Back from the camera-drone people: a brand that sells only online, by courier. They want a folding camera quadcopter for holiday and hobby pilots, 20,000 a year, at a middle price. A cheap toy won't do, and their buyers won't pay for a professional machine. Returns eat their margin: most come back with bent propellers, cracked arms or a knocked camera.

What they need:
- Folded for the bag, with whatever guards it in transit fitted, it goes into a 230 x 105 x 90 mm pouch. Ready to fly, it weighs no more than 680 g.
- 42 minutes in the air on one charge, at an average of 55 W. Their service bench is set up for 11.1 V batteries, so that voltage stays.
- The pilot changes the battery outdoors without tools, charges it from an ordinary USB-C lead, and changes a broken propeller at home with a small screwdriver.
- 4K video, recorded on a micro SD card (15 x 11 x 1 mm) that can be reached from outside, with a live picture on the phone. The camera aims from the horizon to 80 degrees below it, and the picture stays level while the aircraft leans up to 30 degrees any way.
- It holds its place by satellite in a wind of 8 m/s, in summer heat up to 40 °C. Dry weather only.
- It takes off from a path or a table. At dusk the pilot must be able to tell nose from tail.
- The packed parcel survives a 1 m drop. Nothing may swing loose or rub in the bag.

Unfolding is by hand, and the arms must stay open under full power. Processes and suppliers are ours to choose.

## Design

**What the numbers ask for**

55 W for 0.7 h is 38.5 Wh. Three 3,500 mAh pouch cells in series give 11.1 V and 38.9 Wh, and weigh 189 g. I plan on 615 g in all, so each of four rotors hovers at 0.615 x 9.81 / 4 = 1.5 N. The worst loads are full throttle, a hand pushing an open arm against its stop, and the courier.

**Folding long arms beside a short body**

Large, slow propellers save power, so I want the largest that will stow. They are 189 mm across, on arms of 85 mm that swing 104 degrees. Open, the front and rear rotor axes stand 197 mm apart along the body, which leaves the discs 8 mm clear in plan.

One layout puts all four arms at one height. At the 230 mm limit, two 84 mm arms would just fit end to end on each side. But their motors would then be 24 mm apart, and a rigid blade reaching 94.5 mm would lie across its neighbour's hub. That layout needs folding blades: eight blades and eight pins where four mouldings do.

I put the front arms 35.4 mm above the rear ones instead. Folded, they pass each other, and the rear hubs clear the front legs by 1.2 mm. The price is a pair of folding front legs; the rear pods stand on the ground themselves.

**Rotors**

A bought 1806 outrunner of 1,400 rpm/V drives each propeller directly. Hovering takes about 0.018 N m at 6,300 rpm, against 0.03 N m rated. The speed board limits each motor to 7.4 A; at 6.8 mN m/A that is 0.05 N m and about 4.1 N of lift, 2.7 times the hover. Two flats carry the torque, so the single M2.5 screw only holds the propeller down. Propellers are moulded in PA6-GF30, in two hands.

With one boss for both hands, an owner could fit the wrong propeller, and the aircraft would flip at take-off. So one hand's boss is 5.6 mm round and 4.7 over its flats, the other's 6.4 and 4, at the cost of a second motor bell. On the wrong boss a hub stands 3.5 mm too high, and its screw reaches only 0.4 mm into the thread, less than one turn.

**A hinge that pulls itself home**

The rotor's drag tries to turn the arm with up to 0.05 N m. A plain friction hinge could hold that, but would drag all the way and have no definite end. I use a spring that presses two lobed cams together inside the arm's barrel. At each end 50 N acts on 38-degree ramps at a mean radius of 3.3 mm: 50 x 3.3 x tan(38° + 9° of friction) = 0.18 N m. Past mid travel the ramps drive the arm home.

Acetal runs on PA6. A headed 4 mm pin and a clip keep the cartridge together, so nobody closes the shells against a spring.

The open stop is the shoulder's end wall. A 20 N push at the motor, 75 mm beyond that stop, bends the arm's root with 1,500 N mm. Even on the narrowest wall beside the wire window, 4.7 wide and 13 deep, that is 31 MPa, where PC-ABS yields near 50.

**Keeping the picture level**

Cropping a fixed camera's picture would lose too much of a 70-degree view at 30 degrees of lean. Two motorised axes do the job; the aircraft itself turns to pan. Roll stops at 33 degrees each way, tilt at 35 up and 113 down. An aim of 80 degrees down in a backward lean of 30 takes 110. A stop at the joint of the camera's case would end the travel at 97.5, so the yoke's peg runs on into a notch in the front half. The case's corner still passes 3 mm clear of the yoke and the leads. The moving parts weigh under 25 g, so 5 mm out of balance costs 1.2 mN m of the 5 that each direct-drive motor gives.

The yoke and camera case are PC-ABS, the hanging bracket stamped aluminium, the tilt pivot turned brass. Four silicone dampers let the gimbal ring at an estimated 57 Hz, against the rotors' 105.

**Body, battery and air**

A middle frame is the core; a top cover and a belly close it. At 20,000 a year all three are moulded in PC-ABS with 1.3 mm walls and 0.7 degrees of draft, and painted. Slides form the frame's side vents and tail panel.

The pack drops in from above. Entering from the tail, it would take the place of the GPS and antennas. Two sprung latches hold it, and six blades carry the current through the bay's floor. Tub and lid are welded shut. It comes out only with the front arms open, which is how it is found in the field.

The compass sits in the nose, 120 mm from the pack's connector. The video module makes 4 W, so it gets a finned heat sink and a 17 mm fan.

**Wires through a moving joint**

Each arm carries three motor wires and two for its light. They leave beside the barrel, pass a rounded gate in a braided sleeve, and lie in a loop that pays out 17 mm as the arm opens. A rubber block clamps them in the arm. The camera's leads run through the hollow pivot and the hollow roll motor.

**Travelling**

Left free, the rear blades would turn a little and touch the hull. The front ones stand level with the crown, so an ABS keeper snaps over both front hubs, and its skirts block the blades. A polycarbonate cover slides over the camera on two prongs, and its rails cradle the yoke. Rails alone would let the camera nod by some 30 degrees, so a sponge pad in the cover presses on the rim of its face. A tray on each side of the cover takes a rear blade with 0.5 mm of play. That makes the cover 85 mm wide, still less than the keeper, and it has to come off before the rear arms open.

**Building and mending it**

GPS, antennas and boards go into the frame from below, then the finished gimbal. The window, range sensor and gimbal board go in from above, then the front arms and top cover. The rear arms enter from the sides, the motor wires are soldered, and the belly closes. Pack, front propellers, camera cover and keeper come last. Removing the belly reaches the speed and flight boards; a faulty pack is replaced whole.

**Check against the brief**

- Pouch: met, 206 x 92 x 79 mm over blade tips, keeper and camera cover, in 230 x 105 x 90.
- Mass: not yet shown. The planned 615 g is 65 under the limit of 680, but the model's boards are bare and the charging circuit is missing; their parts must be added to the sum before release.
- 42 minutes at 55 W: missed. The rotors take 4 x (0.018 N m x 660 rad/s + 3.5 W lost) = 61.5 W, and the electronics about 6.5. That is 68 W and 34 minutes. Filling the whole 680 g with cells would give about 40, still short, so I keep the smaller pack. Averaging 55 W means saving 13 W, nearly all of the 14 W that the motors lose, so I must ask the buyer: will 34 minutes do, or may the pouch grow for larger propellers?
- 11.1 V, battery change without tools: met.
- USB-C charging: missed. The pack has the opening and a board for it, but the model has no charging circuit. Still to be worked out are a converter from the lead's 5 V or more to the 12.6 V of three full cells, its charging current, and its heat in the closed pack. This holds up the release, as does the buyer's answer on flight time.
- Propeller change: met, one screw each, and each hand fits only its own two motors.
- 4K, live picture, card: met by the bought modules; the card comes out through the right side.
- Aim and levelling: met. Aimed 80 degrees down, the camera can follow a backward lean of 113 - 80 = 33 degrees. That leaves 3 degrees spare, as in roll, and there are 5 in upward tilt. At 110 degrees the belly's edge lies about 50 degrees off the lens's axis, outside its view. At a full 30-degree forward lean the front propeller tips come about 30 degrees off the lens's axis, inside its 35-degree half angle, and can show in the corners. That stays open: the picture must be cropped there, or the buyer asked whether they may show.
- Wind: to be tested. A 30-degree lean gives 6.0 x tan 30° = 3.5 N sideways; 8 m/s on some 0.02 m² makes about 1 N.
- 40 °C: to be tested. The video module is estimated to run 40 K over the air.
- Path or table: met. The rear blades turn only 25 mm above the ground, so grass is out.
- Nose from tail: not yet shown. There are light bars facing forward on the front arms and round lights under the rear pods, but from afar only colour tells them apart. Neither colour is set in the model yet, and the two must differ.
- Arms stay open: met, 0.18 against 0.05 N m.
- Loose parts in the bag: met. The front blades and the yoke are held. In their trays the rear blades can turn by half a degree, which leaves about 0.9 mm to the hull. The pad keeps an estimated 0.5 N on the rim of the camera's face, 5.5 mm from the tilt axis: 0.5 x 5.5 = 2.8 mN m, against 1.2 from the camera's imbalance. A harder knock squeezes the pad, which then pushes the camera back.
- 1 m drop: to be tested. The rear arms' detents give way at about six times gravity, and the arms then load their blades against the cover's trays, so the carton's insert must hold the arms.
- Bent propellers, cracked arms, knocked camera: guarded in the bag. For a crash, the strength of arms and gimbal has still to be worked out and tested.
- Price: not costed. The parts and tools must be priced, and the buyer asked for a target, before tooling starts.

design.py (build123d, millimetres) builds the pieces and their assembly, and ends with product, the parts list, where each made piece names the folder of its shop programs. Its other words: bodies: what moves as one, the first standing still; joins: how the copies of a body hold; joints: a tree, each at 0 in the pose drawn; after: joints that move first; holds_by: the pair that keeps a setting, or hand, or load; loose: taken away before the rest moves; lifted: off the floor for this move; stops: copies that meet at the end of a range; followers: pushed along until they touch; springs: their two ends; cables: drawn only; order: each copy with the way it comes from, and how far; show: about six seconds of the product at work; comes_out: pulls right out; limbs: a latch, tab or flap that bends as part of its piece; yearly: how many are made in a year; spec: the ratings, loads, sizes and flows of such a product; turn: leaves its place by turning; drives: what moves each axis; tools: tool points with their payload; balances: it walks, flies, swims or balances. Part 1 of 4:

FILE: design.py
"""Folding camera quadcopter, folded, with its keeper and camera cover on. The nose is at x = 0, its left side at -y."""
import math
from functools import cache

from build123d import *


# Mouldings
WALL = 1.3
DRAFT = math.tan(math.radians(0.7))
PLAY = 0.2
SCREW_D, SCREW_L, SHORT_SCREW_L = 1.7, 6, 5  # thread-forming screws
PILOT_D, CLEAR_D, HEAD_ROOM_D, BOSS_D, CUP_D = 1.4, 1.9, 3.7, 4, 6
SEAT = 1.5  # plastic under a screw's head
PILOT_DEPTH = 5.5

# Axes
FRONT_X, REAR_X, HINGE_Y = 25.5, 181, 33
FRONT_Z, REAR_Z = 42.2, 6.8  # the lower cheeks' faces
ARM_L, FOLD = 85, 104
FORK_H = 13.8
TILT_X, GIMBAL_Z = 13.5, 17.8
ROLL, TILT = 33, (-35, 113)  # from stop to stop; tilt counts downward
LEG_SWING = 105

# Body
HULL_HALF, HULL_FRONT, HULL_REAR, HULL_R = 20.4, 35, 181.7, 4
BELLY_Z = 0.6
FRONT_SEAM, REAR_SEAM = 48.5, 14
FRONT_END, REAR_START = 73.5, 146  # where the shoulders' fairings run out
CROWN = [(-6, 62, 67), (26, 63.2, 71.2), (58, 65.8, 73.9), (90, 68.3, 75.2), (122, 69.7, 75.5), (154, 70, 75), (186, 69.6, 73.8)]  # x, eave, ridge
NOSE_FACET = [(-1.2, 54.7), (15.6, 76)]
TAIL_FACET = [(163, 77), (186, 67.7)]
NOSE_X = 0.6
NOSE = [(NOSE_X, 17.5, 2), (5, 21.5, 4), (44, 21.5)]
NOSE_LEVELS = [(34.6, 3.2), (37.2, 2.2), (43, 2.1), (45, 0.05), (FRONT_SEAM, 0), (58.6, 0.15), (60.6, 1.7), (78, 1.95)]  # z, inset
BELLY_SEAM = [(77, 5.8), (80, 3), (140, 3), (REAR_START - 0.5, REAR_SEAM)]
SHOULDER_Y, FAIRING_Y = 41.5, 26.7
# A shoulder's half, from the hinge along the folded arm and from the seam: (y, its back, height there, height at 56, corner radius)
FRONT_UPPER = [(42, -7.6, 8.9, 11, 4.2), (39, -10.4, 11.4, 13.8, 7), (17, -15, 13.4, 18.4, 7)]
FRONT_LOWER = [(42, -7.6, 9.3, 9.3, 4.2), (39, -10.4, 11.4, 11.4, 7), (17, -15, 11.7, 11.7, 7)]
REAR_UPPER = [(42, -9.4, 9.3, 9.9, 4.4), (39, -12, 11.3, 11.6, 7), (17, -12, 11.5, 11.8, 7)]
REAR_LOWER = [(42, -9.4, 10.7, 10.7, 4.4), (39, -12, 13, 13, 7), (17, -12, 13.2, 13.2, 7)]
FRONT_CHEEK = [(-17, SHOULDER_Y), (25.5, SHOULDER_Y, 2.5), (28.5, 16)]
REAR_CHEEK = [(0.5, 10.5), (-13.5, 23.5), (-13.5, SHOULDER_Y), (15, SHOULDER_Y, 3), (22, 16)]
FAIRING_RUN = 6
WIRE_GATE = (7, 17, 3.5)  # along the arm from and to, and to each side of the seam
FOLD_STOPS = (25.5, 39)  # along a rear and a front arm, the pads that it rests on when folded
COVER_SCREWS = [(19, 22.6), (60, 22.6)]
SHOULDER_SCREWS = [(156, 22.6), (186, 22.4)]
BELLY_SCREW, BELLY_SCREW_Z = (50.5, 14.6), 12
WINDOW_HALF, WINDOW_Z, WINDOW_BACK, WINDOW_FLANGE, WINDOW_LIP = 15.3, (46.6, 56.8), NOSE_X + WALL + 0.2, 1.1, 0.8
SIDE_VENT, SIDE_VENT_SIZE, SIDE_SLOTS = (122, 22), (42, 7.5), 8
TAIL_PANEL_Z, TAIL_PANEL = 42, (14, 43)
TAIL_SLOTS, INTAKE_SLOTS, AIR_SLOT_PITCH, TAIL_SLOT_Z, INTAKE_Z = 7, 8, 3, 11.5, 3.4

# Rooms in the body
ROOM_HALF = 18.4
NOSE_FLOOR = 44
RECESS = [(5.2, 13.5), (8.2, 16.8), (HULL_FRONT, 16.8)]
NOTCH_HALF = 11.5
WIRE_HOLE, WIRE_HOLE_SIZE = (40, 11.9), (5.6, 10.4)
BAY_FRONT, BAY_REAR, BAY_HALF, BAY_Z = 45, 149.3, 18.3, 29
BAY_RIM, BAY_STEP, BAY_SILL = 61.6, 97.7, 40.6
BAY_RIBS = [(56, BAY_SILL), (86, BAY_RIM), (143, BAY_SILL)]  # x, and the edge that the rib runs up to
SILL_LEAD = (0.9, 2.2)
DECK_Z = BAY_Z - WALL

# Pack, drawn clicked into its bay, which is open at the top and sides without it
LID_WALL, TUB_WALL, TUB_HALF, TUB_TOP = 1.2, 1.1, 17.5, BAY_RIM + PLAY
TUB_ENDS, TUB_FLOOR = (BAY_FRONT + 0.3, BAY_REAR - 0.4), BAY_Z + TUB_WALL
RECESS_Y, RECESS_WALL = 16, 0.9  # the wall steps in behind each latch, and is the stop for its tip
WELD_BEAD, PILOT_RIBS, PILOT_H = (0.5, 0.3), (56, 88, 142), 1.6
CELL, CELL_X, CELLS, TAPE = (89, 29, 9.5), 92, 3, 0.1
SHIELD_T = 0.5  # leaves the cells 3, or a tenth, to swell
THERMISTOR_X, THERMISTOR = 98, (8, 0.8, 6)  # on the middle cell's side
LATCH_X, LATCH_W, LATCH_ROOT, LATCH_TIP, LATCH_Y, LATCH_T, LATCH_SWING = 127, 18, 58.5, 31.6, 16.85, 1.15, 2.5
BAR_Z, BAR_H, BAR_Y = 51, 3.4, 20.9
CATCH_Z, CATCH_Y, CATCH_W, HOOK_Y, HOOK_PLAY = 35, 18.1, 12, 18.8, 0.3  # the hook catches by 0.7 and is pressed in by 1.05
KEY_X, KEY_D = 68, 8
LAMP_X, LAMP_D = (78, 86, 94, 102), 1.6
USB_X, USB_Z, USB_HOLE = 109, 66.45, (9.6, 3.8, 0.9)  # takes a USB-C receptacle, 8.94 x 3.26, whose face lies 0.3 under the skin
PLUG_X, PLUG, BLADES, BLADE_PITCH = 142.6, (6, 18), 6, 2.5
SOCKET_H, BLADE_SIZE, POLE_Y = 7, (3.4, 0.6, 6), 1.5 * BLADE_PITCH
SOCKET_SCREW_Y, SOCKET_EAR, BLADE_TAIL, TAIL_HOLE_D = 12, (4.6, 5.8), (1, 2.6), 1.3  # the ears' faces over the tub's floor, and the pins through the speed board

# Arms, from the hinge and the lower cheek's face
ARM_BOTTOM, ARM_CREASE, ARM_TOP = 0.2, 5.3, 13.3
ARM_HALVES = (5.5, 6, 4.2)
CHANNEL_HALF, CHANNEL_START = 4.1, 13
BARREL_D, BORE_D, BORE_TOP = 12, 9.2, 12.5
FORK_BACK = BARREL_D / 2 + 0.3
POD_D, POD_BORE, POD_FLOOR, POD_RIM = 23.6, 21, 1.8, 2.2
FRONT_POD, REAR_POD = (-2.6, 12.3), (-4.2, ARM_CREASE)
ARM_SCREWS, POD_SCREW_Y = (20, 62), 7.4
COVER_T, CUP_H, COVER_SLOTS = 1.1, 2.9, (66.8, 69.8)  # the slots vent the pod
LENS_X, LENS_L, LENS_TOP, LENS_BACK = 41, 26, 3.7, CHANNEL_HALF - 0.07
LEG_X, LEG_Z, LEG_L, LEG_W, LEG_R = ARM_L - 3.5, -5.1, 38.7, 10, 2.3
LEG_SEAM, LEG_SEAM_STEP = 1.3, 0.3  # under the leg's upper edge; the seam of its inner face is a step in one moulding
POD_TAB_X = ARM_L - POD_D / 2 - 0.4
POD_CAP_T, LEG_PIN_D, LEG_KNURL, EAR_HOLE, EAR_GAP = 1.8, 2, 3, 2.25, 5.2
# An O-ring beside the lug presses a ridge on the leg's other ear into one of two grooves, folded and down: about 3 N at the foot
RING_CORD, RING_GAP, RIDGE_W, RIDGE_H, RIDGE_FLANK = 1.2, 1, 0.7, 0.25, 50
LUG_Y = (-EAR_GAP / 2, EAR_GAP / 2 - RING_GAP)
CLAMP_X, CLAMP_T, CLAMP_TOP, CLAMP_RIB, CLAMP_SQUEEZE = 14.8, 3, 9, 3.4, 0.2
RING_H, FOOT_D, FOOT_T = 1.8, 18, 0.8
RING_BOARD_Z = -1.1

# Hinge detent: a cartridge that its pin and clip keep together in the arm, packed with PTFE silicone grease.
# 50 N on ramps of 38 degrees hold 0.18 N m against 0.05 N m of rotor drag; flatter ramps pull the arm home from mid travel on.
PIN_D, PIN_HEAD, PIN_TOP, RUNNING = 4, (6, 1), 16.8, 0.15
CLIP_GROOVE, CLIP_D, CLIP_T = (3.2, 0.64), 7, 0.6  # DIN 6799 size 3.2
SPRING_D, SPRING_WIRE, SPRING_COILS, SPRING_FREE = 7.2, 1.1, 2, 8.85
CHEEK_CAM_D, CHEEK_CAM_FACE, CAM_FOOT, CAM_FOOT_H = 9, 1.4, (7.8, 6.4, 0.8), 2.4  # the oblong foot fits its pocket only as the lobes must lie
CHEEK_CAM_FLAT = CHEEK_CAM_D / 2 - 0.5  # keeps the stub of the moulding gate off the barrel
ARM_CAM_D, ARM_CAM_T = 8.8, 1.6
SPLINES, SPLINE_R, SPLINE_W = (68, 112, 248, 292), 3.7, 1.4  # unevenly spaced for the same reason
LOBE = [(50, 0), (19, 1.4), (1.5, 1.7)]  # half angle and height
LOBE_BEARING = LOBE[1][1] * (LOBE[0][0] - FOLD / 4) / (LOBE[0][0] - LOBE[1][0])  # the height at which the ramps bear at both ends of the fold
CAM_STROKE, ARM_CAM_FACE = 2 * (LOBE[2][1] - LOBE_BEARING), CHEEK_CAM_FACE + 2 * LOBE_BEARING
SPRING_Z, SPLINE_Z = ARM_CAM_FACE + ARM_CAM_T, ARM_CAM_FACE - 0.2

# Motor 1806, from its mounting face
MOTOR_PCD, BASE_D, BASE_H = 16, 20.4, 2.4
BELL_D, BELL_Z, BELL_SEAM, BELL_TOP = 23, 2.7, 10.6, 15.4
STATOR_D, STATOR_Z, TUBE_D, SHAFT_D = 18.2, (3.9, 9.9), 9, 3
MOTOR_BEARINGS = (0.3, 8.3)
SLOTS, POLES = 12, 14
# Each hand's boss, by its diameter and its width over two flats, which drive the propeller, so its screw carries no torque. Neither goes into the other's hub
DRIVE_A, DRIVE_B, DRIVE_H = (5.6, 4.7), (6.4, 4), 3.5

# Propeller 189 x 90, from the bell's top: radius, leading edge y and z, trailing edge y and z, thickness
BLADE = [(4, 3.2, 6.1, -3.2, 4.7, 2.6), (13, 4.2, 6.5, -4.3, 3.5, 2.2), (21, 6.3, 6.8, -9, 1.4, 1.9), (30, 8, 6.9, -11.6, 0.5, 1.7), (45, 8.5, 7, -10.8, 1.6, 1.5),
         (62, 7.5, 7.1, -8.4, 3.4, 1.3), (80, 5.8, 7.1, -5.8, 5.2, 1.15), (90, 4.2, 7, -4.2, 6, 1.05), (94.5, 0.6, 6.8, -2.8, 6.4, 1)]
BLADE_EDGE, CAMBER = 0.85, 0.03  # edges thick enough to fill
HUB_D, HUB_CONE, HUB_WAIST, HUB_H, HUB_SEAT = 13, 2.9, 5.4, 8.3, 5.6

# Keeper, and the camera cover of dark smoked plastic
KEEPER_D, KEEPER_H, KEEPER_UNDER, KEEPER_W, SKIRT_H, SKIRT_GAP, SKIRT_GRIP = 26.2, 2.7, 0.9, 20, 13.5, 4.7, 0.3
FINGER_W, FINGER_T, FINGER_L, FINGER_BARB = 3.5, 1.05, 7.2, 0.35  # snaps under a hub, and lets go at about 5 N
HOOD_X, HOOD_HALF, HOOD_Z, HOOD_WALL = (-1, 34.75), 20, (5.8, 30.6), 1.1
HUMP_X, HUMP_HALF = 5, 9
TRAY_X, TRAY_Y, TRAY_FLOOR, TRAY_TOPS, TRAY_WALL = 20, (24, 41.1), 27, (31.2, 33.8), 1.5  # for the rear blades: front end, faces beside the blade, and heights
CAMERA_PAD, CAMERA_PAD_HOLE = (19, 12), 10  # sponge, drawn squeezed from 3 to 2.6; the hole spares the lens
# The tongue gives 4 N/mm, and its barb's back of 55 degrees lets go at about 9 N
TONGUE_ROOT, TONGUE_HALF, TONGUE_CREST, TONGUE_BARB, TONGUE_SWING = 22, 8.8, HULL_FRONT + WALL + 0.8, (0.7, 1), 4.6
PRONG_Y, PRONG_W, PRONG_TOP, PRONG_END, PRONG_DRAFT = 15.7, 2.2, 9, 45.4, math.tan(math.radians(0.5))  # width and top at x = 0

# Gimbal, from the crossing of its axes; under its cover
CAMERA_D, CAMERA_HALF, CAMERA_WALL, CAMERA_FACE, CAMERA_FRONT = 19.6, 13.9, 1.1, 10.8, (21, 14)
CAMERA_SCREW_Z, LENS_D = 7.1, 8
YOKE_Y, YOKE_T, YOKE_D, YOKE_OUT, YOKE_CAP_T = 14.3, 1.2, 16, 17.1, 1.1
YOKE_BACK, YOKE_BACK_T = 15, 1.4
SERVO_D, SERVO_L, SERVO_BASE, SERVO_PCD, SERVO_CLEAR, SERVO_FLATS = 13, 7, (11, 1.8), 8, 1.8, 10.5
PIVOT_D, PIVOT_HEAD, PIVOT_LEAD, LEAD_BORE = 3.97, (6.5, 0.3), 0.15, 3.2  # the pivot slips into a 684 bearing, with retaining compound
SLEEVE, SLEEVE_L, GLUE_GAP = (2.6, 3.15), (2.5, 7.3), 0.15  # slit, and pushed in once the leads are threaded
TILT_PEG, PEG_REACH, PEG_TRACK_R = (5.7, 7.2, 1, 3), 0.75, 5.5  # x and z from and to; it runs in a recess of the camera's end
ROLL_LUG = (8.4, 9.8, 1)  # y from and to, and half height where it meets the bracket's leg
BRACKET_T, BRACKET_Z, BRACKET_X, BRACKET_HALF, BRACKET_LEG = 1.2, 36.5, (8.2, 32.8), 15.5, 13
BRACKET_BACK, BRACKET_BEND, BRACKET_EYE = TILT_X + YOKE_BACK + SERVO_L, 1.2, 8
DAMPERS, DAMPER_NECK, DAMPER_WAIST = [(x, y) for x in (12.2, 28.8) for y in (-11.4, 11.4)], 3.6, 2.2
DAMPER_TAIL = (1.6, 6)  # by which its upper head is pulled through the nose's floor

# Boards: middle, size, and holes from the middle
BOARD_T, SPEED_T, LIGHT_T = 1, 1.6, 0.8
BOARD_Z = 23
FLIGHT_X, FLIGHT_SIZE, FLIGHT_HOLES = 77, (48, 34), [(x, y) for x in (-20.5, 20.5) for y in (-13.5, 13.5)]
SPEED_X, SPEED_SIZE, SPEED_HOLES = 139, (74, 34), [(x, y) for x in (-13.5, 8) for y in (-14, 14)]
GIMBAL_X, GIMBAL_BOARD_Z, GIMBAL_SIZE, GIMBAL_HOLES = 25, 52, (26, 37), [(-4.5, -15), (-4.5, 15), (8.8, 0)]
PACK_X, PACK_Z, PACK_SIZE, PACK_HOLES = 102, 63.8, (84, 27.6), [(-38.5, -10.5), (-38.5, 10.5), (-2, -10.5), (26, 10.5)]
USB_TAB, BOARD_HOLE_D, KEY_Z = (11.6, 18.6), 2, PACK_Z + BOARD_T + 2.35
# Where the leads end, on each board as seen from its parts' side
MOTOR_PLUGS, MOTOR_PITCH = [(x, y) for x in (-34.4, 34.4) for y in (7.2, -7.2)], 3
LIGHT_PLUGS = [(x, y) for x in (-8, 14) for y in (13.7, -13.7)]
SPEED_PLUG = (-3, 0)
FLIGHT_PLUGS = {"speed": (20.6, 0), "gps": (11.5, -13.7), "flow": (12, 13.7), "video": (1, 13.7), "gimbal": (-20.6, 5.2), "laser": (-20.6, -5.2)}
GIMBAL_PLUGS = {"flight": (9.6, -10), "roll": (9.6, 10), "tilt": (-9.6, 6), "gyro": (-9.6, -6)}
PACK_PADS = {name: (39, y) for name, y in (("P-", -10.5), ("B-", -5), ("B1", -1.2), ("B2", 1.8), ("B+", 5.8), ("P+", 10.5))}
THERMISTOR_PADS = (THERMISTOR_X - PACK_X, 12.2)
STRIP_PADS, RING_PADS = (-11.3, 0), (-5.4, 0)
SOCKET_MOUTH = 3.6
PHASE_WIRE, LIGHT_WIRE, PACK_WIRE, LOOM_D, LOOM_Z = 1.2, 0.7, 3, 3.3, 6.4  # the pack's leads are 16 AWG; a loom is an arm's five wires in their sleeve
CAMERA_LEAD, GYRO_LEAD, TILT_LEAD = 1.1, 0.7, 0.9  # round bundles of 14 micro-coaxial, 4 and 6 fine cores: they fill 37% of a sleeve
WIRE_Y, WIRE_LEVELS = 2.8, (4.1, 4.85, 5.85, 7.1, 8.35)  # stacked along an arm's inner wall
STRIP_SIZE, RING_BOARD_D = (30, 6.4), 20.4
VIDEO_X, VIDEO_Z, VIDEO_SIZE, VIDEO_HOLES = 75, 6, (40, 32), [(x, y) for x in (-17, 17) for y in (-13, 13)]
CARD_X, CARD_W, CARD_OUT = 70, 11, 20  # a micro SD card, reached through the belly's right side
SINK, SINK_FINS = (34, 18, 7), 7
FAN_X, FAN = 49, (8, 17)  # blows 0.4 l/s along the fins, which keeps the video module about 40 K over the air
FLOW_X, FLOW_SIZE = 118, (22, 12)
GPS_X, GPS_Z, GPS_SIZE, GPS_SCREW_Y = 165, 64, (22, 32), 13
COMPASS_X, COMPASS_Z, COMPASS = 22, 67.4, (10, 10, 2)  # in the nose, 120 from the pack's leads
LASER_X, LASER_SIZE = 7.8, (7, 14, 11)
ANTENNA_X, ANTENNA_Z, ANTENNA = 165, 42, (10, 0.8, 28)

SIDES = (-1, 1)
SIDE, ACROSS = Plane.XZ, Plane.YZ
CUT, KEEP = Mode.SUBTRACT, Mode.INTERSECT
UP = (Align.CENTER, Align.CENTER, Align.MIN)


def outline(corners, inset=0.0, on=Plane.XY):
    """A sketch through corners (u, v) or (u, v, radius), its sides moved in by inset (one number, or one for each side)."""
    points, count = [Vector(c[0], c[1]) for c in corners], len(corners)
    insets = inset if isinstance(inset, list) else [inset] * count
    sense = math.copysign(1, sum(a.cross(b).Z for a, b in zip(points, points[1:] + points[:1])))
    runs = []
    for k, point in enumerate(points):
        before, after = (point - points[k - 1]).normalized(), (points[(k + 1) % count] - point).normalized()
        turn = before.cross(after).Z
        point += (after * insets[k - 1] - before * insets[k]) * (sense / turn)
        if len(corners[k]) < 3:
            runs.append([point])
            continue
        radius = max(corners[k][2] - min(insets[k - 1], insets[k]) * sense * math.copysign(1, turn), 0.3)
        half = math.radians(before.get_angle(after)) / 2
        middle = point + (after - before).normalized() * radius * (1 / math.cos(half) - 1)
        runs.append([point - before * radius * math.tan(half), middle, point + after * radius * math.tan(half)])
    edges = []
    for run, following in zip(runs, runs[1:] + runs[:1]):
        edges += [Edge.make_three_point_arc(*run)] if len(run) > 1 else []
        edges.append(Edge.make_line(run[-1], following[0]))
    return on * Face(Wire(edges))


def both(half):
    """An outline from its half at +v."""
    return half + [(c[0], -c[1], *c[2:]) for c in reversed(half)]


def oblong(u0, u1, v0, v1, radius=None):
    return [(u, v, radius) if radius else (u, v) for u, v in ((u0, v0), (u1, v0), (u1, v1), (u0, v1))]


def about(u, v, length, width, radius=None):
    return oblong(u - length / 2, u + length / 2, v - width / 2, v + width / 2, radius)


def swung(corners, angle, at=(0, 0)):
    """An outline turned about its origin, and set at a point."""
    cos, sin = math.cos(math.radians(angle)), math.sin(math.radians(angle))
    return [(at[0] + u * cos - v * sin, at[1] + u * sin + v * cos, *rest) for u, v, *rest in corners]


def stepped(corners, levels, on=Plane.XY, mode=Mode.ADD):
    """Feature: an outline lofted through levels (height, inset)."""
    return loft([outline(corners, inset, on.offset(height)) for height, inset in levels], ruled=True, mode=mode)


def pad(corners, start, end, on=Plane.XY, mode=Mode.ADD, draft=DRAFT):
    """Feature: an outline extruded from start to end, narrowing by the draft."""
    return stepped(corners, [(start, 0), (end, abs(end - start) * draft)], on, mode)


def turned(profile, at=(0, 0), on=Plane.XY, mode=Mode.ADD):
    """Feature: a profile of (radius, height) revolved about the plane's normal at a point."""
    origin = on.from_local_coords(at)
    section = outline(profile, on=Plane(origin, on.x_dir, -on.y_dir))
    return revolve(section, Axis(origin, on.z_dir), mode=mode)


def stud(at, d, start, end, on=Plane.XY, mode=Mode.ADD, draft=DRAFT):
    """Feature: a round boss or hole from start to end, narrowing by the draft."""
    return turned([(0, start), (d / 2, start), (d / 2 - abs(end - start) * draft, end), (0, end)], at, on, mode)


def bore(at, d, start, end, on=Plane.XY, lead=0.0, mode=CUT):
    """Feature: a straight hole from start to end, with a lead-in at its start."""
    mouth = [(d / 2 + lead, start), (d / 2, start + math.copysign(lead, end - start))] if lead else [(d / 2, start)]
    return turned([(0, start), *mouth, (d / 2, end), (0, end)], at, on, mode)


def pilot(at, face, way, depth=PILOT_DEPTH, on=Plane.XY, mode=CUT):
    """Feature: the cored hole for a thread-forming screw."""
    radius, taper = PILOT_D / 2, DRAFT * depth / 2
    return turned([(0, face), (radius + 0.25, face), (radius + taper, face + way * 0.25), (radius - taper, face + way * depth), (0, face + way * depth)], at, on, mode)


def head_room(at, face, outside, seat=SEAT, on=Plane.XY, mode=CUT):
    """Feature: counterbore and clearance hole for a screw that comes from outside and clamps the face."""
    way = math.copysign(1, face - outside)
    head, mouth = face - way * seat, HEAD_ROOM_D / 2 + DRAFT * abs(face - outside)
    return turned([(0, outside), (mouth, outside), (HEAD_ROOM_D / 2, head), (CLEAR_D / 2, head), (CLEAR_D / 2, face + way * 0.1), (0, face + way * 0.1)], at, on, mode)


def along(rows, x):
    """The row at x, on a smooth curve through the rows."""
    k = max(0, min(sum(row[0] <= x for row in rows) - 1, len(rows) - 2))
    slope = lambda n, i: (rows[min(n + 1, len(rows) - 1)][i] - rows[max(n - 1, 0)][i]) / (rows[min(n + 1, len(rows) - 1)][0] - rows[max(n - 1, 0)][0])
    step = rows[k + 1][0] - rows[k][0]
    t = (x - rows[k][0]) / step
    return [(1 + 2 * t) * (1 - t) ** 2 * rows[k][i] + t * (1 - t) ** 2 * step * slope(k, i) + t * t * (3 - 2 * t) * rows[k + 1][i] + t * t * (t - 1) * step * slope(k + 1, i) for i in range(len(rows[0]))]


def paired(places):
    return [(x, side * y) for x, y in places for side in SIDES]


def shifted(x, places):
    return [(x + u, v) for u, v in places]


# The body's skin. With a wall, each function gives the room inside.
def parting(x):
    """Height of the hull's widest line, which falls from the front shoulders' seam to the rear shoulders'."""
    return FRONT_SEAM + (x - FRONT_END) * (REAR_SEAM - FRONT_SEAM) / (REAR_START - FRONT_END)


def flank(x, z):
    """The hull's half width above its widest line."""
    return HULL_HALF - DRAFT * (z - parting(x))


@cache
def crown(wall=0.0):
    """All that lies under the crowned top and between its two end facets."""
    with BuildPart() as top:
        sections = []
        for x, eave, ridge in CROWN:
            arch = [Vector(x, y, ridge - (ridge - eave) * (abs(y) / 20) ** 2.4 - wall * (1 + (y / 42) ** 2)) for y in range(-24, 25, 6)]
            feet = [arch[-1], Vector(x, 24, -2), Vector(x, -24, -2), arch[0]]
            sections.append(Face(Wire([Edge.make_spline(arch, parameters=list(range(len(arch)))), *(Edge.make_line(a, b) for a, b in zip(feet, feet[1:]))])))
        loft(sections)
        stepped([(-4, -5), (NOSE_FACET[0][0] - 1.6, NOSE_FACET[0][1] - 2), (NOSE_FACET[1][0] + 3.2, NOSE_FACET[1][1] + 4), (TAIL_FACET[0][0] - 7.4, TAIL_FACET[0][1] + 3), TAIL_FACET[1], (TAIL_FACET[1][0] - 1, -5)],
                [(-30, wall), (30, wall)], SIDE, KEEP)
    return top.part


@cache
def tower(wall=0.0):
    """The hull as it narrows upward."""
    with BuildPart() as hull:
        pad(both([(HULL_FRONT - 5, flank(HULL_FRONT - 5, -1) - wall), (HULL_REAR + DRAFT * (REAR_SEAM + 1) - wall, flank(HULL_REAR, -1) - wall, HULL_R - wall)]), -1, 80)
        add(crown(wall), mode=KEEP)
    return hull.part


@cache
def keel(wall=0.0):
    """The hull as it narrows downward, with the belly's chamfer."""
    with BuildPart() as hull:
        plan = both([(x, 2 * HULL_HALF - flank(x, REAR_SEAM), 1.6) for x in (HULL_FRONT, HULL_REAR)])
        levels = [(BELLY_Z + wall, 1.8 + wall * 0.6), (2.4 + wall * 0.5, DRAFT * (REAR_SEAM - 2.4 - wall * 0.5) + wall), (80, DRAFT * (REAR_SEAM - 80) + wall)]
        stepped(plan, levels)
    return hull.part


@cache
def nose(wall=0.0):
    with BuildPart() as visor:
        stepped(both(NOSE), [(z - wall * 0.5 * (z > FRONT_SEAM), inset + wall) for z, inset in NOSE_LEVELS])
        add(crown(wall), mode=KEEP)
    return visor.part


@cache
def shoulders(front, upper, wall=0.0):
    """The upper or lower halves of the front or rear pair of shoulders, with their fairings."""
    rows = ((REAR_LOWER, REAR_UPPER), (FRONT_LOWER, FRONT_UPPER))[front][upper]
    hinge, way, seam, rise = (FRONT_X if front else REAR_X), (1 if front else -1), (FRONT_SEAM if front else REAR_SEAM), (1 if upper else -1)
    run_out = abs((FRONT_END if front else REAR_START) - hinge)
    placed = lambda corners: [(hinge + way * c[0], *c[1:]) for c in corners]
    cheek = both(FRONT_CHEEK if front else REAR_CHEEK)
    fairing = both([(5, FAIRING_Y), (run_out - FAIRING_RUN, FAIRING_Y), (run_out + 1.2, HULL_HALF - 1.3)])
    with BuildPart() as plan:
        for corners, knee in ((cheek, rows[0][3] - 0.7), (fairing, min(rows[2][3] - 2.2, 13.6))):
            ends = [a[0] + b[0] > 2 * 14 or corners is fairing for a, b in zip(corners, corners[1:] + corners[:1])]
            lean = [wall + DRAFT * (knee + 8) + 6.5 * end for end in ends]
            stepped(placed(corners), [(seam - rise, wall - DRAFT), (seam + rise * (knee - wall / 2), wall + DRAFT * knee), (seam + rise * (knee + 8), lean)])
    with BuildPart() as half:
        sections = []
        for y, back, low, high, radius in [(-r[0], *r[1:]) for r in rows] + rows[::-1]:
            profile = [(back, seam), (back + DRAFT * 2 * low, seam + rise * low, radius), (56, seam + rise * high), (56, seam)]
            sections.append(outline(placed(profile), [wall * (1.4 if abs(y) > SHOULDER_Y else 1.1)] * 3 + [0], SIDE.offset(-y)))
        loft(sections, ruled=True)
        add(plan.part, mode=KEEP)
    return half.part


def at_hinge(front, side, corners):
    """An outline given along the folded arm, set at a hinge."""
    return [((FRONT_X + c[0]) if front else (REAR_X - c[0]), side * c[1], *c[2:]) for c in corners]


@cache
def shoulder_room(front, upper):
    """The hollow of a pair of shoulder halves, less the fork's walls, the hinge bosses and the screw posts."""
    seam, rise = (FRONT_SEAM if front else REAR_SEAM), (1 if upper else -1)
    face = (FRONT_Z if front else REAR_Z) + FORK_H * upper
    far = seam + rise * 20
    with BuildPart() as room:
        add(shoulders(front, upper, WALL))
        for side in SIDES:
            inner, back = FAIRING_Y - WALL, -FORK_BACK - WALL
            stepped(at_hinge(front, side, [(back, inner), (50, inner), (50, inner + 1.5), (back + 1.5, inner + 1.5), (back + 1.5, 45), (back, 45)]), [(seam - rise, 0.1), (far, -0.2)], mode=CUT)
            stud(at_hinge(front, side, [(0, HINGE_Y)])[0], BARREL_D - (1.4 if upper else 0.5), far, face, mode=CUT)
            pad(at_hinge(front, side, about(0, 34, 1.3, 17)), far, face + rise * 0.3, mode=CUT)
            # The end wall, which is the open arm's stop, is solid where the arm bears on it
            pad(at_hinge(front, side, oblong(-16, back + 0.6, HINGE_Y + 4, 45)), far, seam - rise, mode=CUT)
            pad(at_hinge(front, side, about(12, HINGE_Y, 38, 1.3)), far, face + rise * 0.3, mode=CUT)
            for x, y in COVER_SCREWS if front else SHOULDER_SCREWS:
                width = BOSS_D if upper else CUP_D
                stepped(oblong(x - width / 2, x + width / 2, side * (y - width / 2 - 1.6 * (x == COVER_SCREWS[1][0])), side * (FAIRING_Y - 0.5), 0.8), [(seam - rise, 0), (far, -21 * DRAFT)], mode=CUT)
    return room.part


def fork_outline(front, side):
    return at_hinge(front, side, oblong(-FORK_BACK, 52, FAIRING_Y + 0.1, SHOULDER_Y + 3))


def gate_outline(front, side):
    """Its ends are rounded, for the loom that slides over them."""
    start, end, middle = *WIRE_GATE[:2], FAIRING_Y - 0.6
    return at_hinge(front, side, [(start - 1.3, middle + 1.6), (start, middle, 1), (start - 1.3, middle - 1.6), (end + 1.3, middle - 1.6), (end, middle, 1), (end + 1.3, middle + 1.6)])


def fold_stops(front):
    """Feature: the pad on each fairing that the folded arm's crease rests on."""
    seam, x = FRONT_SEAM if front else REAR_SEAM, FOLD_STOPS[front]
    for side in SIDES:
        pad(at_hinge(front, side, oblong(x - 1.5, x + 1.5, FAIRING_Y - 0.6, HINGE_Y - ARM_HALVES[1] + 0.02)), seam, seam - 4)


@cache
def forks(front, upper):
    """What is cut from a pair of shoulder halves: the arms' pockets, the wire gates, the seats of hinge pins and cams, and the screw holes."""
    seam, rise = (FRONT_SEAM if front else REAR_SEAM), (1 if upper else -1)
    floor = FRONT_Z if front else REAR_Z
    with BuildPart() as left:
        axis = at_hinge(front, -1, [(0, HINGE_Y)])[0]
        stepped(fork_outline(front, -1), [(seam - rise * 0.2, -0.1), (floor + FORK_H * upper, 0)])
        pad(gate_outline(front, -1), seam - rise * 0.2, seam + rise * WIRE_GATE[2])
        if upper:
            clip = floor + FORK_H + CLIP_T + PLAY
            stud(axis, CLIP_D + 0.8, floor + FORK_H, clip)
            bore(axis, PIN_D + 0.1, clip, floor + PIN_TOP + 0.1, lead=0.3, mode=Mode.ADD)
        else:
            # The pocket turns the cam's lobes half the fold away from the folded arm's
            bottom = floor - CAM_FOOT_H - 0.1
            stepped(swung(about(0, 0, *CAM_FOOT), FOLD / 2 * (-1 if front else 1), axis), [(floor, -0.35), (floor - 0.35, -0.05), (bottom, -0.02)])
            stud(axis, PIN_HEAD[0] + 0.25, bottom, bottom - PIN_HEAD[1] - 0.1)
        for x, y in COVER_SCREWS if front else SHOULDER_SCREWS:
            pilot((x, -y), seam, 1, 8, mode=Mode.ADD) if upper else head_room((x, -y), seam, seam - 13.5, mode=Mode.ADD)
        mirror(about=SIDE)
    return left.part


def bay_plan():
    return oblong(BAY_FRONT, BAY_REAR, -BAY_HALF, BAY_HALF, 1)


def bay_side():
    """The pack's outline seen from the side: the lid over the bay's rim, and the panel in its side opening."""
    lean = lambda z: DRAFT * (z - BAY_Z)
    return [(BAY_FRONT - lean(80), 80), (BAY_FRONT - lean(BAY_RIM), BAY_RIM), (BAY_STEP, BAY_RIM, 7), (BAY_STEP + 0.5, BAY_SILL, 5), (BAY_REAR + lean(BAY_SILL), BAY_SILL, 5), (BAY_REAR + lean(80), 80)]


@cache
def bay():
    """The pack's bay and its side openings."""
    with BuildPart() as room:
        pad(bay_plan(), BAY_Z, 80, draft=-DRAFT)
        pad(bay_side(), -HULL_HALF - 0.3, HULL_HALF + 0.3, SIDE, draft=0)
    return room.part


def window_outline():
    right = [(WINDOW_HALF - DRAFT * abs(z - FRONT_SEAM), z) for z in (WINDOW_Z[0], FRONT_SEAM, WINDOW_Z[1])]
    right = [(*right[0], 1.5), right[1], (*right[2], 1.5)]
    return right + [(-c[0], *c[1:]) for c in reversed(right)]


def belly_side():
    """All that lies under the belly's seam, seen from the side."""
    return [(-5, -3), (-5, BELLY_SEAM[0][1]), *BELLY_SEAM, (200, REAR_SEAM), (200, -3)]


@cache
def make_top_cover():
    with BuildPart() as room:
        add(nose(WALL))
        add(shoulder_room(True, True))
        with BuildPart():
            add(crown(WALL))
            pad(oblong(BAY_FRONT - 8, BAY_FRONT, -18, 18), FRONT_SEAM, 80, mode=KEEP)
        pad(oblong(BAY_FRONT - WALL - 0.3, 90, -BAY_HALF - WALL - 0.3, BAY_HALF + WALL + 0.3), 80, 40, mode=CUT)
        pad(oblong(BAY_FRONT - WALL - 0.5, 90, -HULL_HALF - WALL - 0.3, HULL_HALF + WALL + 0.3), 80, BAY_RIM - WALL, mode=CUT)
        for x, y in paired(COVER_SCREWS[:1]):
            stud((x, y), BOSS_D + 0.3, 66, FRONT_SEAM, mode=CUT)
        with BuildPart(mode=CUT):
            # The compass lies on two ribs, inside a rim
            pad(about(COMPASS_X, 0, COMPASS[0] + 2.6, COMPASS[1] + 2.6), 72, COMPASS_Z - 1)
            pad(about(COMPASS_X, 0, COMPASS[0] + 0.3, COMPASS[1] + 0.3), COMPASS_Z - 1, 72, mode=CUT)
            for side in SIDES:
                pad(about(COMPASS_X, side * 2.5, COMPASS[0] + 1, 1.1), 72, COMPASS_Z)
    with BuildPart() as cover:
        add(nose())
        add(shoulders(True, True))
        pad(oblong(BAY_FRONT - 3, FRONT_END, -HULL_HALF + 0.2, HULL_HALF - 0.2), FRONT_SEAM, BAY_RIM)
        with BuildPart(mode=Mode.ADD):
            add(crown())
            pad(oblong(BAY_FRONT - 4, BAY_FRONT + 1, -HULL_HALF + 0.9, HULL_HALF - 0.9), FRONT_SEAM, 80, mode=KEEP)
        pad(oblong(-5, FRONT_END, -50, 50), FRONT_SEAM, 80, mode=KEEP)
        for hollow in (room.part, bay(), forks(True, True)):
            add(hollow, mode=CUT)
        pad(window_outline(), -1, WINDOW_BACK + 0.3, ACROSS, CUT, 0)
    return cover.part


@cache
def lower_room(wall=0.0):
    """The middle frame's rooms that open downward: gimbal recess, electronics and tail tower. A negative wall widens them."""
    with BuildPart() as room:
        stepped(both(RECESS), [(30, wall), (NOSE_FLOOR - wall, wall + 14 * DRAFT)])
        stepped(oblong(HULL_FRONT - 2, HULL_FRONT + 3, -NOTCH_HALF, NOTCH_HALF), [(0, 0), (NOSE_FLOOR - wall, NOSE_FLOOR * DRAFT)])
        plan = oblong(HULL_FRONT + WALL, REAR_START + 10, -ROOM_HALF, ROOM_HALF, 1)
        with BuildPart():
            stepped(plan, [(0, wall), (NOSE_FLOOR - wall, wall + NOSE_FLOOR * DRAFT)])
            stepped(oblong(BAY_FRONT - WALL, 170, -30, 30), [(DECK_Z - wall, -wall), (50, -wall - 0.3)], mode=CUT)
        with BuildPart():
            add(tower(WALL + wall))
            pad(oblong(BAY_REAR + WALL + wall, 200, -30, 30), 0, 80, mode=KEEP)
    return room.part


def prong_top(x):
    return PRONG_TOP - PRONG_DRAFT * x


def catch_groove():
    """The way of the core that forms a catch's underside."""
    return oblong(LATCH_X - CATCH_W / 2 - 0.7, LATCH_X + CATCH_W / 2 + 0.7, CATCH_Y - 1.5, HOOK_Y + 0.45)


@cache
def side_vent():
    """The slanted slots in their shallow field, on the +y side."""
    outer = SIDE.offset(-HULL_HALF)
    with BuildPart() as vent:
        pad(about(*SIDE_VENT, *SIDE_VENT_SIZE, 3.5), -1, 0.4, outer)
        for k in range(SIDE_SLOTS):
            x, z = SIDE_VENT[0] + (k - (SIDE_SLOTS - 1) / 2) * 4.4, SIDE_VENT[1]
            pad([(x - 1.6, z - 2.4), (x + 0.2, z - 2.4), (x + 1.6, z + 2.4), (x - 0.2, z + 2.4)], 0, 2.6, outer, draft=0)
    return vent.part

@cache
def make_middle_frame():
    with BuildPart() as upper_room:
        add(nose(WALL))
        pad(oblong(-5, 50, -30, 30), NOSE_FLOOR + WALL, FRONT_SEAM, mode=KEEP, draft=0)
        with BuildPart():
            add(shoulder_room(True, False))
            pad(oblong(0, 90, -BAY_HALF - WALL - 0.4, BAY_HALF + WALL + 0.4), 30, NOSE_FLOOR + WALL, mode=CUT)
        pad(oblong(BAY_FRONT - WALL - 0.3, 90, -BAY_HALF - WALL - 0.4, BAY_HALF + WALL + 0.4), 30, 50, mode=CUT)
        for x, y in paired(COVER_SCREWS[:1]):
            stud((x, y), CUP_D + 0.1, NOSE_FLOOR, FRONT_SEAM, mode=CUT)
    with BuildPart() as frame:
        add(tower())
        add(keel(), mode=KEEP)
        add(nose())
        pad(oblong(-5, FRONT_END + 0.1, -50, 50), FRONT_SEAM, 80, mode=CUT, draft=-DRAFT)
        add(shoulders(True, False))
        add(shoulders(False, True))
        pad(belly_side(), -50, 50, SIDE, CUT, 0)
        for hollow in (upper_room.part, lower_room(), shoulder_room(False, True), bay()):
            add(hollow, mode=CUT)
        with BuildPart():
            # On each side: guide ribs, the latch's catch, a post for the belly, and ribs for the camera cover's prong, the nose window and the laser module
            for x, edge in BAY_RIBS:
                lean = DRAFT * (edge - 3 - BAY_Z)
                stepped(about(x, BAY_HALF + 0.15, 1.5 + lean, 2.4), [(BAY_Z - 0.3, 0), (edge - 3, lean), (edge - 1, [0.9, lean + 0.05, lean + 0.05, lean + 0.05])])
            pad(oblong(PRONG_END - 1.7, PRONG_END - 0.1, PRONG_Y - 1.4, ROOM_HALF + 0.6), DECK_Z + 0.3, prong_top(PRONG_END - 1) + 0.1)
            catch = [(BAY_HALF + 0.6, CATCH_Z), (CATCH_Y, CATCH_Z), (CATCH_Y + 0.05, BAY_SILL - 2), (BAY_HALF + 0.2, BAY_SILL - 0.1), (BAY_HALF + 0.6, BAY_SILL - 0.1)]
            pad(catch, LATCH_X - CATCH_W / 2, LATCH_X + CATCH_W / 2, ACROSS, draft=0)
            x, y = BELLY_SCREW
            stepped(oblong(x - BOSS_D / 2, x + BOSS_D / 2, y - BOSS_D / 2, ROOM_HALF + 0.6, 1), [(BELLY_SCREW_Z, 0), (DECK_Z + 0.3, -16 * DRAFT)])
            pad(oblong(WINDOW_BACK + WINDOW_FLANGE + 0.05, 6, WINDOW_HALF - 0.7, WINDOW_HALF + 0.5), NOSE_FLOOR + 0.5, FRONT_SEAM + 4)
            pad(about(LASER_X, LASER_SIZE[1] / 2 + 0.7, LASER_SIZE[0] - 4, 1.2), NOSE_FLOOR + 0.5, NOSE_FLOOR + WALL + 2.5)
            mirror(about=SIDE)
        with BuildPart():
            for side in SIDES:
                stud((GPS_X, side * GPS_SCREW_Y), BOSS_D + 0.3, 76, GPS_Z)
            add(crown(WALL / 2), mode=KEEP)
            for at in shifted(FLIGHT_X, FLIGHT_HOLES) + shifted(SPEED_X, SPEED_HOLES):
                stud(at, BOSS_D + 0.2, DECK_Z + 0.3, BOARD_Z)
            for at in shifted(GIMBAL_X, GIMBAL_HOLES):
                stud(at, BOSS_D + 0.2, NOSE_FLOOR + 0.5, GIMBAL_BOARD_Z)
        add(forks(True, False), mode=CUT)
        add(forks(False, True), mode=CUT)
        fold_stops(True)
        with BuildPart(mode=CUT):
            # On each side: the vent, the sill's lead-in and the groove under the catch, the notch for the camera cover's prong, and the arm wires' way down
            add(side_vent())
            lead, fall = BAY_HALF + SILL_LEAD[0], BAY_SILL - SILL_LEAD[1]
            pad([(CATCH_Y, fall), (lead + 0.1, BAY_SILL + 0.1), (CATCH_Y, BAY_SILL + 0.1)], LATCH_X - LATCH_W / 2 - 1, LATCH_X + LATCH_W / 2 + 1, ACROSS, draft=0)
            pad(about(HULL_FRONT + WALL / 2, PRONG_Y, WALL + 1.4, PRONG_W - 0.15), 0, prong_top(HULL_FRONT) + 0.1)
            pad(catch_groove(), 0, CATCH_Z, draft=0.8 * DRAFT)
            pad(about(*WIRE_HOLE, *WIRE_HOLE_SIZE, 1.5), NOSE_FLOOR + WALL + 0.1, NOSE_FLOOR - 0.1)
            mirror(about=SIDE)
        with BuildPart(mode=CUT):
            pad(about(0, TAIL_PANEL_Z, *TAIL_PANEL, 5), HULL_REAR + 1, HULL_REAR - 1.2, ACROSS)
            add(tower(0.3), mode=CUT)
            pad(window_outline(), -1, WINDOW_BACK + 0.3, ACROSS, draft=0)
            stepped(about(PLUG_X, 0, PLUG[0] + PLAY, PLUG[1] + PLAY), [(DECK_Z - 0.1, -0.4), (DECK_Z + 0.35, 0), (BAY_Z + 0.1, 0)])
            pad(about(WIRE_HOLE[0], 0, WIRE_HOLE_SIZE[0], 10, 1.5), NOSE_FLOOR + WALL + 0.1, NOSE_FLOOR - 0.1)
        with BuildPart(mode=CUT):
            for at in DAMPERS:
                bore(at, DAMPER_NECK, NOSE_FLOOR, NOSE_FLOOR + WALL, lead=0.2, mode=Mode.ADD)
            holes = [(shifted(FLIGHT_X, FLIGHT_HOLES) + shifted(SPEED_X, SPEED_HOLES), BOARD_Z, 1, 4.8), (shifted(GIMBAL_X, GIMBAL_HOLES), GIMBAL_BOARD_Z, -1, PILOT_DEPTH),
                     (paired([BELLY_SCREW]), BELLY_SCREW_Z, 1, PILOT_DEPTH), (paired([(GPS_X, GPS_SCREW_Y)]), GPS_Z, 1, PILOT_DEPTH)]
            for places, face, way, depth in holes:
                for at in places:
                    pilot(at, face, way, depth, mode=Mode.ADD)
    return frame.part


@cache
def air_slots():
    """The intake in the belly's front edge, and the outlet in its tail."""
    with BuildPart() as slots:
        for x, count, top in ((HULL_FRONT + 0.5, INTAKE_SLOTS, INTAKE_Z), (HULL_REAR, TAIL_SLOTS, TAIL_SLOT_Z)):
            for k in range(count):
                pad(about(x, (k - (count - 1) / 2) * AIR_SLOT_PITCH, 8, 1.8), -1, top)
    return slots.part


def card_slot():
    return about(CARD_X, CARD_OUT, CARD_W + 1, 3)


@cache
def make_belly_shell():
    floor = BELLY_Z + WALL
    with BuildPart() as belly:
        add(keel())
        add(shoulders(False, False))
        pad(belly_side(), -50, 50, SIDE, KEEP, 0)
        add(keel(WALL), mode=CUT)
        add(shoulder_room(False, False), mode=CUT)
        with BuildPart():
            # On each side: a screw tube, tongues inside the frame's wall, ribs under the camera cover's prong and beside the fan, feet, and the video module's bosses
            stud(BELLY_SCREW, CUP_D + 0.2, BELLY_Z + 0.3, BELLY_SCREW_Z)
            for x, seam in ((57, BELLY_SEAM[0][1]), (100, BELLY_SEAM[1][1]), (134, BELLY_SEAM[1][1])):
                pad(about(x, ROOM_HALF - 0.75, 5, 1.2), BELLY_Z + 0.9, seam + 3)
                pad(about(x, ROOM_HALF + 0.1, 4.8, 1.6), floor - 0.1, seam)
            pad(oblong(PRONG_END - 4.4, PRONG_END - 3.2, PRONG_Y - 1.4, ROOM_HALF + 0.6), floor - 0.3, HOOD_Z[0])
            pad(about(FAN_X, FAN[1] / 2 + 0.65, FAN[0] - 1, 1.1), floor - 0.1, floor + 3.5)
            for x in (64, 170):
                stud((x, 13.5), 5, BELLY_Z + 0.3, 0, draft=0.5)
            for x, y in shifted(VIDEO_X, VIDEO_HOLES)[1::2]:
                stud((x, y), BOSS_D + 0.2, BELLY_Z + 0.3, VIDEO_Z)
            mirror(about=SIDE)
        add(forks(False, False), mode=CUT)
        fold_stops(False)
        with BuildPart(mode=CUT):
            add(air_slots())
            # The card's slot, screw holes, air slots under the video module, and the flow sensor's eye
            pad(card_slot(), VIDEO_Z - 1.7, VIDEO_Z, draft=0)
            for at in paired([BELLY_SCREW]):
                head_room(at, BELLY_SCREW_Z, 0, mode=Mode.ADD)
            for at in shifted(VIDEO_X, VIDEO_HOLES):
                pilot(at, VIDEO_Z, -1, VIDEO_Z - BELLY_Z - 0.8, mode=Mode.ADD)
            for at in paired([(VIDEO_X + 3.5 * k, 6) for k in range(-3, 4)]):
                pad(about(*at, 1.6, 8), 0, floor + 0.1)
            stud((FLOW_X, 0), 9, BELLY_Z, floor + 0.1, draft=0.9)
    return belly.part


@cache
def make_nose_window():
    """Dark, but clear to the laser. Along x, in its place."""
    with BuildPart() as window:
        stepped(window_outline(), [(NOSE_X + 0.1, 0.15), (WINDOW_BACK, 0.1)], ACROSS)
        stepped(oblong(-WINDOW_HALF - WINDOW_LIP, WINDOW_HALF + WINDOW_LIP, WINDOW_Z[0] + 0.1, WINDOW_Z[1] - 0.1, 1), [(WINDOW_BACK, 0), (WINDOW_BACK + WINDOW_FLANGE, 0)], ACROSS)
        pad(oblong(-WINDOW_HALF + 1.4, WINDOW_HALF - 1.4, WINDOW_Z[0] + 1.4, WINDOW_Z[1] - 1.4, 1), WINDOW_BACK + WINDOW_FLANGE, WINDOW_BACK, ACROSS, CUT)
        stud((0, sum(WINDOW_Z) / 2), 7.5, NOSE_X, NOSE_X + 0.35, ACROSS, CUT, 1)
    return window.part


# Arms. Each lies along +x from its hinge; outer is the sign of y on the side that faces away from the folded body.
def pod_seat(front):
    return (FRONT_POD if front else REAR_POD)[1] - POD_RIM


def stop_corner():
    """Where the shoulder's end wall meets the open arm: along the arm, and across it."""
    angle, out = math.radians(FOLD - 90), SHOULDER_Y - HINGE_Y
    back = FORK_BACK + 0.1
    return back * math.sin(angle) + out * math.cos(angle), back * math.cos(angle) - out * math.sin(angle)


def motor_screws(x=0.0):
    return [(x + MOTOR_PCD / 2 * math.cos(a), MOTOR_PCD / 2 * math.sin(a)) for a in map(math.radians, (45, 135, 225, 315))]


def waisted(radius, bottom, top):
    """The profile of a round that is drafted both ways from the arm's crease, with softened rims."""
    rim = [(radius, z) if z == ARM_CREASE else (radius - DRAFT * abs(z - ARM_CREASE), z, 0.4) for z in sorted({bottom, ARM_CREASE, top})]
    return [(0, bottom), *rim, (0, top)]


@cache
def wire_ways(front, outer):
    """The window by which the wires leave the arm beside its barrel, and their tunnel into the pod."""
    with BuildPart() as ways:
        pad(oblong(6.8, 12, -outer * 2.6, -outer * 7.5), -1, 9.5)
        pad(oblong(ARM_L - 17, ARM_L - 7.8, -CHANNEL_HALF + 0.02, CHANNEL_HALF - 0.02), -6, pod_seat(front) + 1.1)
    return ways.part


@cache
def arm(front, outer):
    bottom, top = FRONT_POD if front else REAR_POD
    seat, pod = pod_seat(front), (ARM_L, 0)
    section = [(ARM_HALVES[0], ARM_BOTTOM, 0.5), (ARM_HALVES[1], ARM_CREASE), (ARM_HALVES[2], ARM_TOP, 1)]
    reach, across = stop_corner()
    with BuildPart() as link:
        pad(section + [(-y, *rest) for y, *rest in reversed(section)], 1, ARM_L - 5, ACROSS, draft=0)
        # The beam ends short of the bell, and flares into the pod
        stud(pod, POD_D + 0.6, top, ARM_TOP + 1, mode=CUT, draft=-3 * DRAFT)
        with BuildPart():
            flare = both([(ARM_L - 26, 5), (ARM_L - 12.3, 5.95, 8), (ARM_L - 7.6, 8.9), (ARM_L - 5, 5)])
            stepped(flare, [(bottom, 0.45), (ARM_CREASE, 0.15)])
            pad([(ARM_L - 28, ARM_BOTTOM + 0.05), (ARM_L - 13.5, ARM_BOTTOM + 0.05, 4), (ARM_L - 9.4, bottom + 0.05), (ARM_L, bottom + 0.05), (ARM_L, ARM_TOP), (ARM_L - 28, ARM_TOP)], -12, 12, SIDE, KEEP, 0)
        turned(waisted(POD_D / 2, bottom, top), pod)
        # The neck behind the barrel takes the shoulder's end wall, the open stop
        neck = [(-2, 8), (-2, 2.9), (reach - across + 2.9, 2.9), (reach - across + 8, 8)]
        stepped([(x, outer * y) for x, y in neck], [(-1, -0.09), (ARM_CREASE, 0), (ARM_TOP + 1, -0.11)], mode=CUT)
        turned(waisted(BARREL_D / 2, ARM_BOTTOM, FORK_H))
        with BuildPart(mode=CUT):
            # Barrel: a bore with four splines on which the cam slides, and the pin's hole
            turned([(0, 0), (BORE_D / 2 + 0.3, 0), (BORE_D / 2 + 0.3, ARM_BOTTOM), (BORE_D / 2 + 0.02, ARM_BOTTOM + 0.3), (BORE_D / 2 - 0.03, SPLINE_Z), (BORE_D / 2 - 0.14, BORE_TOP), (0, BORE_TOP)])
            for angle in SPLINES:
                pad(swung(oblong(SPLINE_R, BORE_D, -SPLINE_W / 2, SPLINE_W / 2), angle), BORE_TOP, SPLINE_Z, mode=CUT)
            bore((0, 0), PIN_D + RUNNING, BORE_TOP, FORK_H, lead=0.2, mode=Mode.ADD)
        with BuildPart(mode=CUT):
            # Channel, with its way to the wire window and into the pod
            levels = [(bottom - 1, -0.06), (ARM_BOTTOM + COVER_T, 0), (ARM_CREASE + 1, 0.07), (ARM_TOP - WALL, 1.05)]
            stepped(oblong(CHANNEL_START, ARM_L - POD_D / 2 - 1.9, -CHANNEL_HALF, CHANNEL_HALF), levels)
            # The root keeps a wall of 4.7 beside the wire window, for a hand's push against the open stop
            root = [(6.8, -1.9), (9, -1.9), (CHANNEL_START - 0.8, 0.6), (CHANNEL_START + 2, 0.6), (CHANNEL_START + 2, -3.55), (6.8, -3.55)]
            pad([(x, outer * y) for x, y in root], -1, 9.5)
            add(wire_ways(front, outer))
            stud(pod, POD_BORE + 0.15, bottom - 1, seat - POD_FLOOR, draft=2 * DRAFT)
            pad(oblong(CHANNEL_START - 0.6, CLAMP_X + CLAMP_T / 2 + 0.2, -outer * (CLAMP_RIB - 0.1), -outer * 6), ARM_TOP, ARM_BOTTOM + COVER_T + 0.3, mode=CUT)
            for x in ARM_SCREWS:
                stud((x, 0), BOSS_D - 0.2, ARM_TOP, ARM_BOTTOM + CUP_H, mode=CUT)
            for side in SIDES:
                post = oblong(ARM_L - BOSS_D / 2, ARM_L + BOSS_D / 2, side * (POD_SCREW_Y - BOSS_D / 2), side * (POD_D / 2), 1.5)
                pad(post, seat, bottom + CUP_H if front else RING_BOARD_Z, mode=CUT)
            if front:
                pad(about(LENS_X, outer * 5.5, LENS_L + 0.2, 3.4), -1, LENS_TOP + 0.1)
                for side in SIDES:
                    x = LENS_X + side * (STRIP_SIZE[0] / 2 - 1)
                    with BuildPart(mode=CUT):
                        pad(oblong(x - 0.65, x + 0.65, outer * 5, -outer * 1.65), ARM_TOP, LENS_TOP + 1.3)
                        pad(about(x, 0, 3, LIGHT_T + PLAY), LENS_TOP, ARM_BOTTOM + COVER_T + STRIP_SIZE[1], mode=CUT, draft=0)
        with BuildPart(mode=CUT):
            stud(pod, POD_BORE, top + 0.1, seat)
            bore(pod, 7.5, seat + 0.1, seat - POD_FLOOR - 0.1, mode=Mode.ADD)
            for at in motor_screws(ARM_L):
                bore(at, 2.2, seat + 0.1, seat - POD_FLOOR - 0.1, mode=Mode.ADD)
            for x in ARM_SCREWS:
                pilot((x, 0), ARM_BOTTOM + CUP_H, 1, 8.3, mode=Mode.ADD)
            for side in SIDES:
                pilot((ARM_L, side * POD_SCREW_Y), bottom + CUP_H if front else RING_BOARD_Z, 1, 8 if front else seat - RING_BOARD_Z + 0.1, mode=Mode.ADD)
    return link.part


def make_front_left_arm():
    return arm(True, -1)


def make_front_right_arm():
    return mirror(arm(True, -1), SIDE)


def make_rear_left_arm():
    return mirror(arm(False, -1), SIDE)


def make_rear_right_arm():
    return arm(False, -1)


@cache
def make_arm_cover():
    """Closes the channel from below."""
    with BuildPart() as cover:
        pad(oblong(CHANNEL_START + 0.1, ARM_L - POD_D / 2 - 0.7, -CHANNEL_HALF + 0.1, CHANNEL_HALF - 0.1, 0.6), ARM_BOTTOM, ARM_BOTTOM + COVER_T)
        for x in ARM_SCREWS:
            stud((x, 0), CUP_D - 0.2, ARM_BOTTOM + 0.5, ARM_BOTTOM + CUP_H)
            head_room((x, 0), ARM_BOTTOM + CUP_H, ARM_BOTTOM)
        for x in COVER_SLOTS:
            pad(about(x, 0, 1.6, 5.4), ARM_BOTTOM, ARM_BOTTOM + COVER_T, mode=CUT, draft=-DRAFT)
    return cover.part


def pod_tab(bottom):
    """Feature: the tab of a pod's cap that closes the channel's end and clocks the cap."""
    pad(oblong(POD_TAB_X, ARM_L - 9.6, -CHANNEL_HALF + 0.15, CHANNEL_HALF - 0.15), bottom, bottom + COVER_T)
    pad(oblong(POD_TAB_X, ARM_L - POD_D / 2 + 0.8, -CHANNEL_HALF + 0.2, CHANNEL_HALF - 0.2), bottom + COVER_T, ARM_BOTTOM + 0.4)


def ridge_section(play=0.0):
    """Across the detent's ridge, from the leg's pin; with play, across a groove."""
    crest, half, spread = LUG_Y[0] + RIDGE_H + play, RIDGE_W / 2, 0.6 / math.tan(math.radians(RIDGE_FLANK))
    return [(-half, crest), (half, crest), (half + spread, crest - 0.6), (-half - spread, crest - 0.6)]


@cache
def make_pod_cap():
    """Closes a front pod, and carries the leg's lug, which braces its stop."""
    bottom, lean = FRONT_POD[0], math.radians(LEG_SWING - 90)
    stop = lambda z: LEG_X + LEG_R / math.cos(lean) - (z - LEG_Z) * math.tan(lean)
    with BuildPart() as cap:
        stud((ARM_L, 0), POD_BORE - 0.2, bottom, bottom + POD_CAP_T)
        pod_tab(bottom)
        low = LEG_Z - LEG_R
        with BuildPart():
            pad([(LEG_X - 2.6, bottom + 0.5), (LEG_X - 2.1, low + 0.2, 2), (LEG_X + 3.5, low + 0.2), (LEG_X + 3.5, bottom + 0.5)], -LUG_Y[1], -LUG_Y[0], SIDE, draft=0)
            for angle in (0, LEG_SWING):
                pad(ridge_section(0.02), -LEG_R - 0.6, LEG_R + 0.6, Plane(Pos(LEG_X, 0, LEG_Z) * Rot(Y=-angle)), CUT, 0)
        pad([(LEG_X + LEG_R + 0.05, bottom + 0.5), (LEG_X + LEG_R + 0.05, LEG_Z), (stop(low), low), (LEG_X + 4.5, low), (LEG_X + 5, bottom + 0.5)], -LEG_W / 2, LEG_W / 2, SIDE, draft=0)
        for side in SIDES:
            pad(about(LEG_X, side * (LEG_W / 2 + 0.5), 11, 1), bottom, low - 0.1, mode=CUT, draft=-DRAFT)
            stud((ARM_L, side * POD_SCREW_Y), CUP_D - 0.3, bottom + 0.5, bottom + CUP_H)
            head_room((ARM_L, side * POD_SCREW_Y), bottom + CUP_H, bottom)
        bore((LEG_X, LEG_Z), LEG_PIN_D, -LUG_Y[1], -LUG_Y[0], SIDE, lead=0.2)
    return cap.part
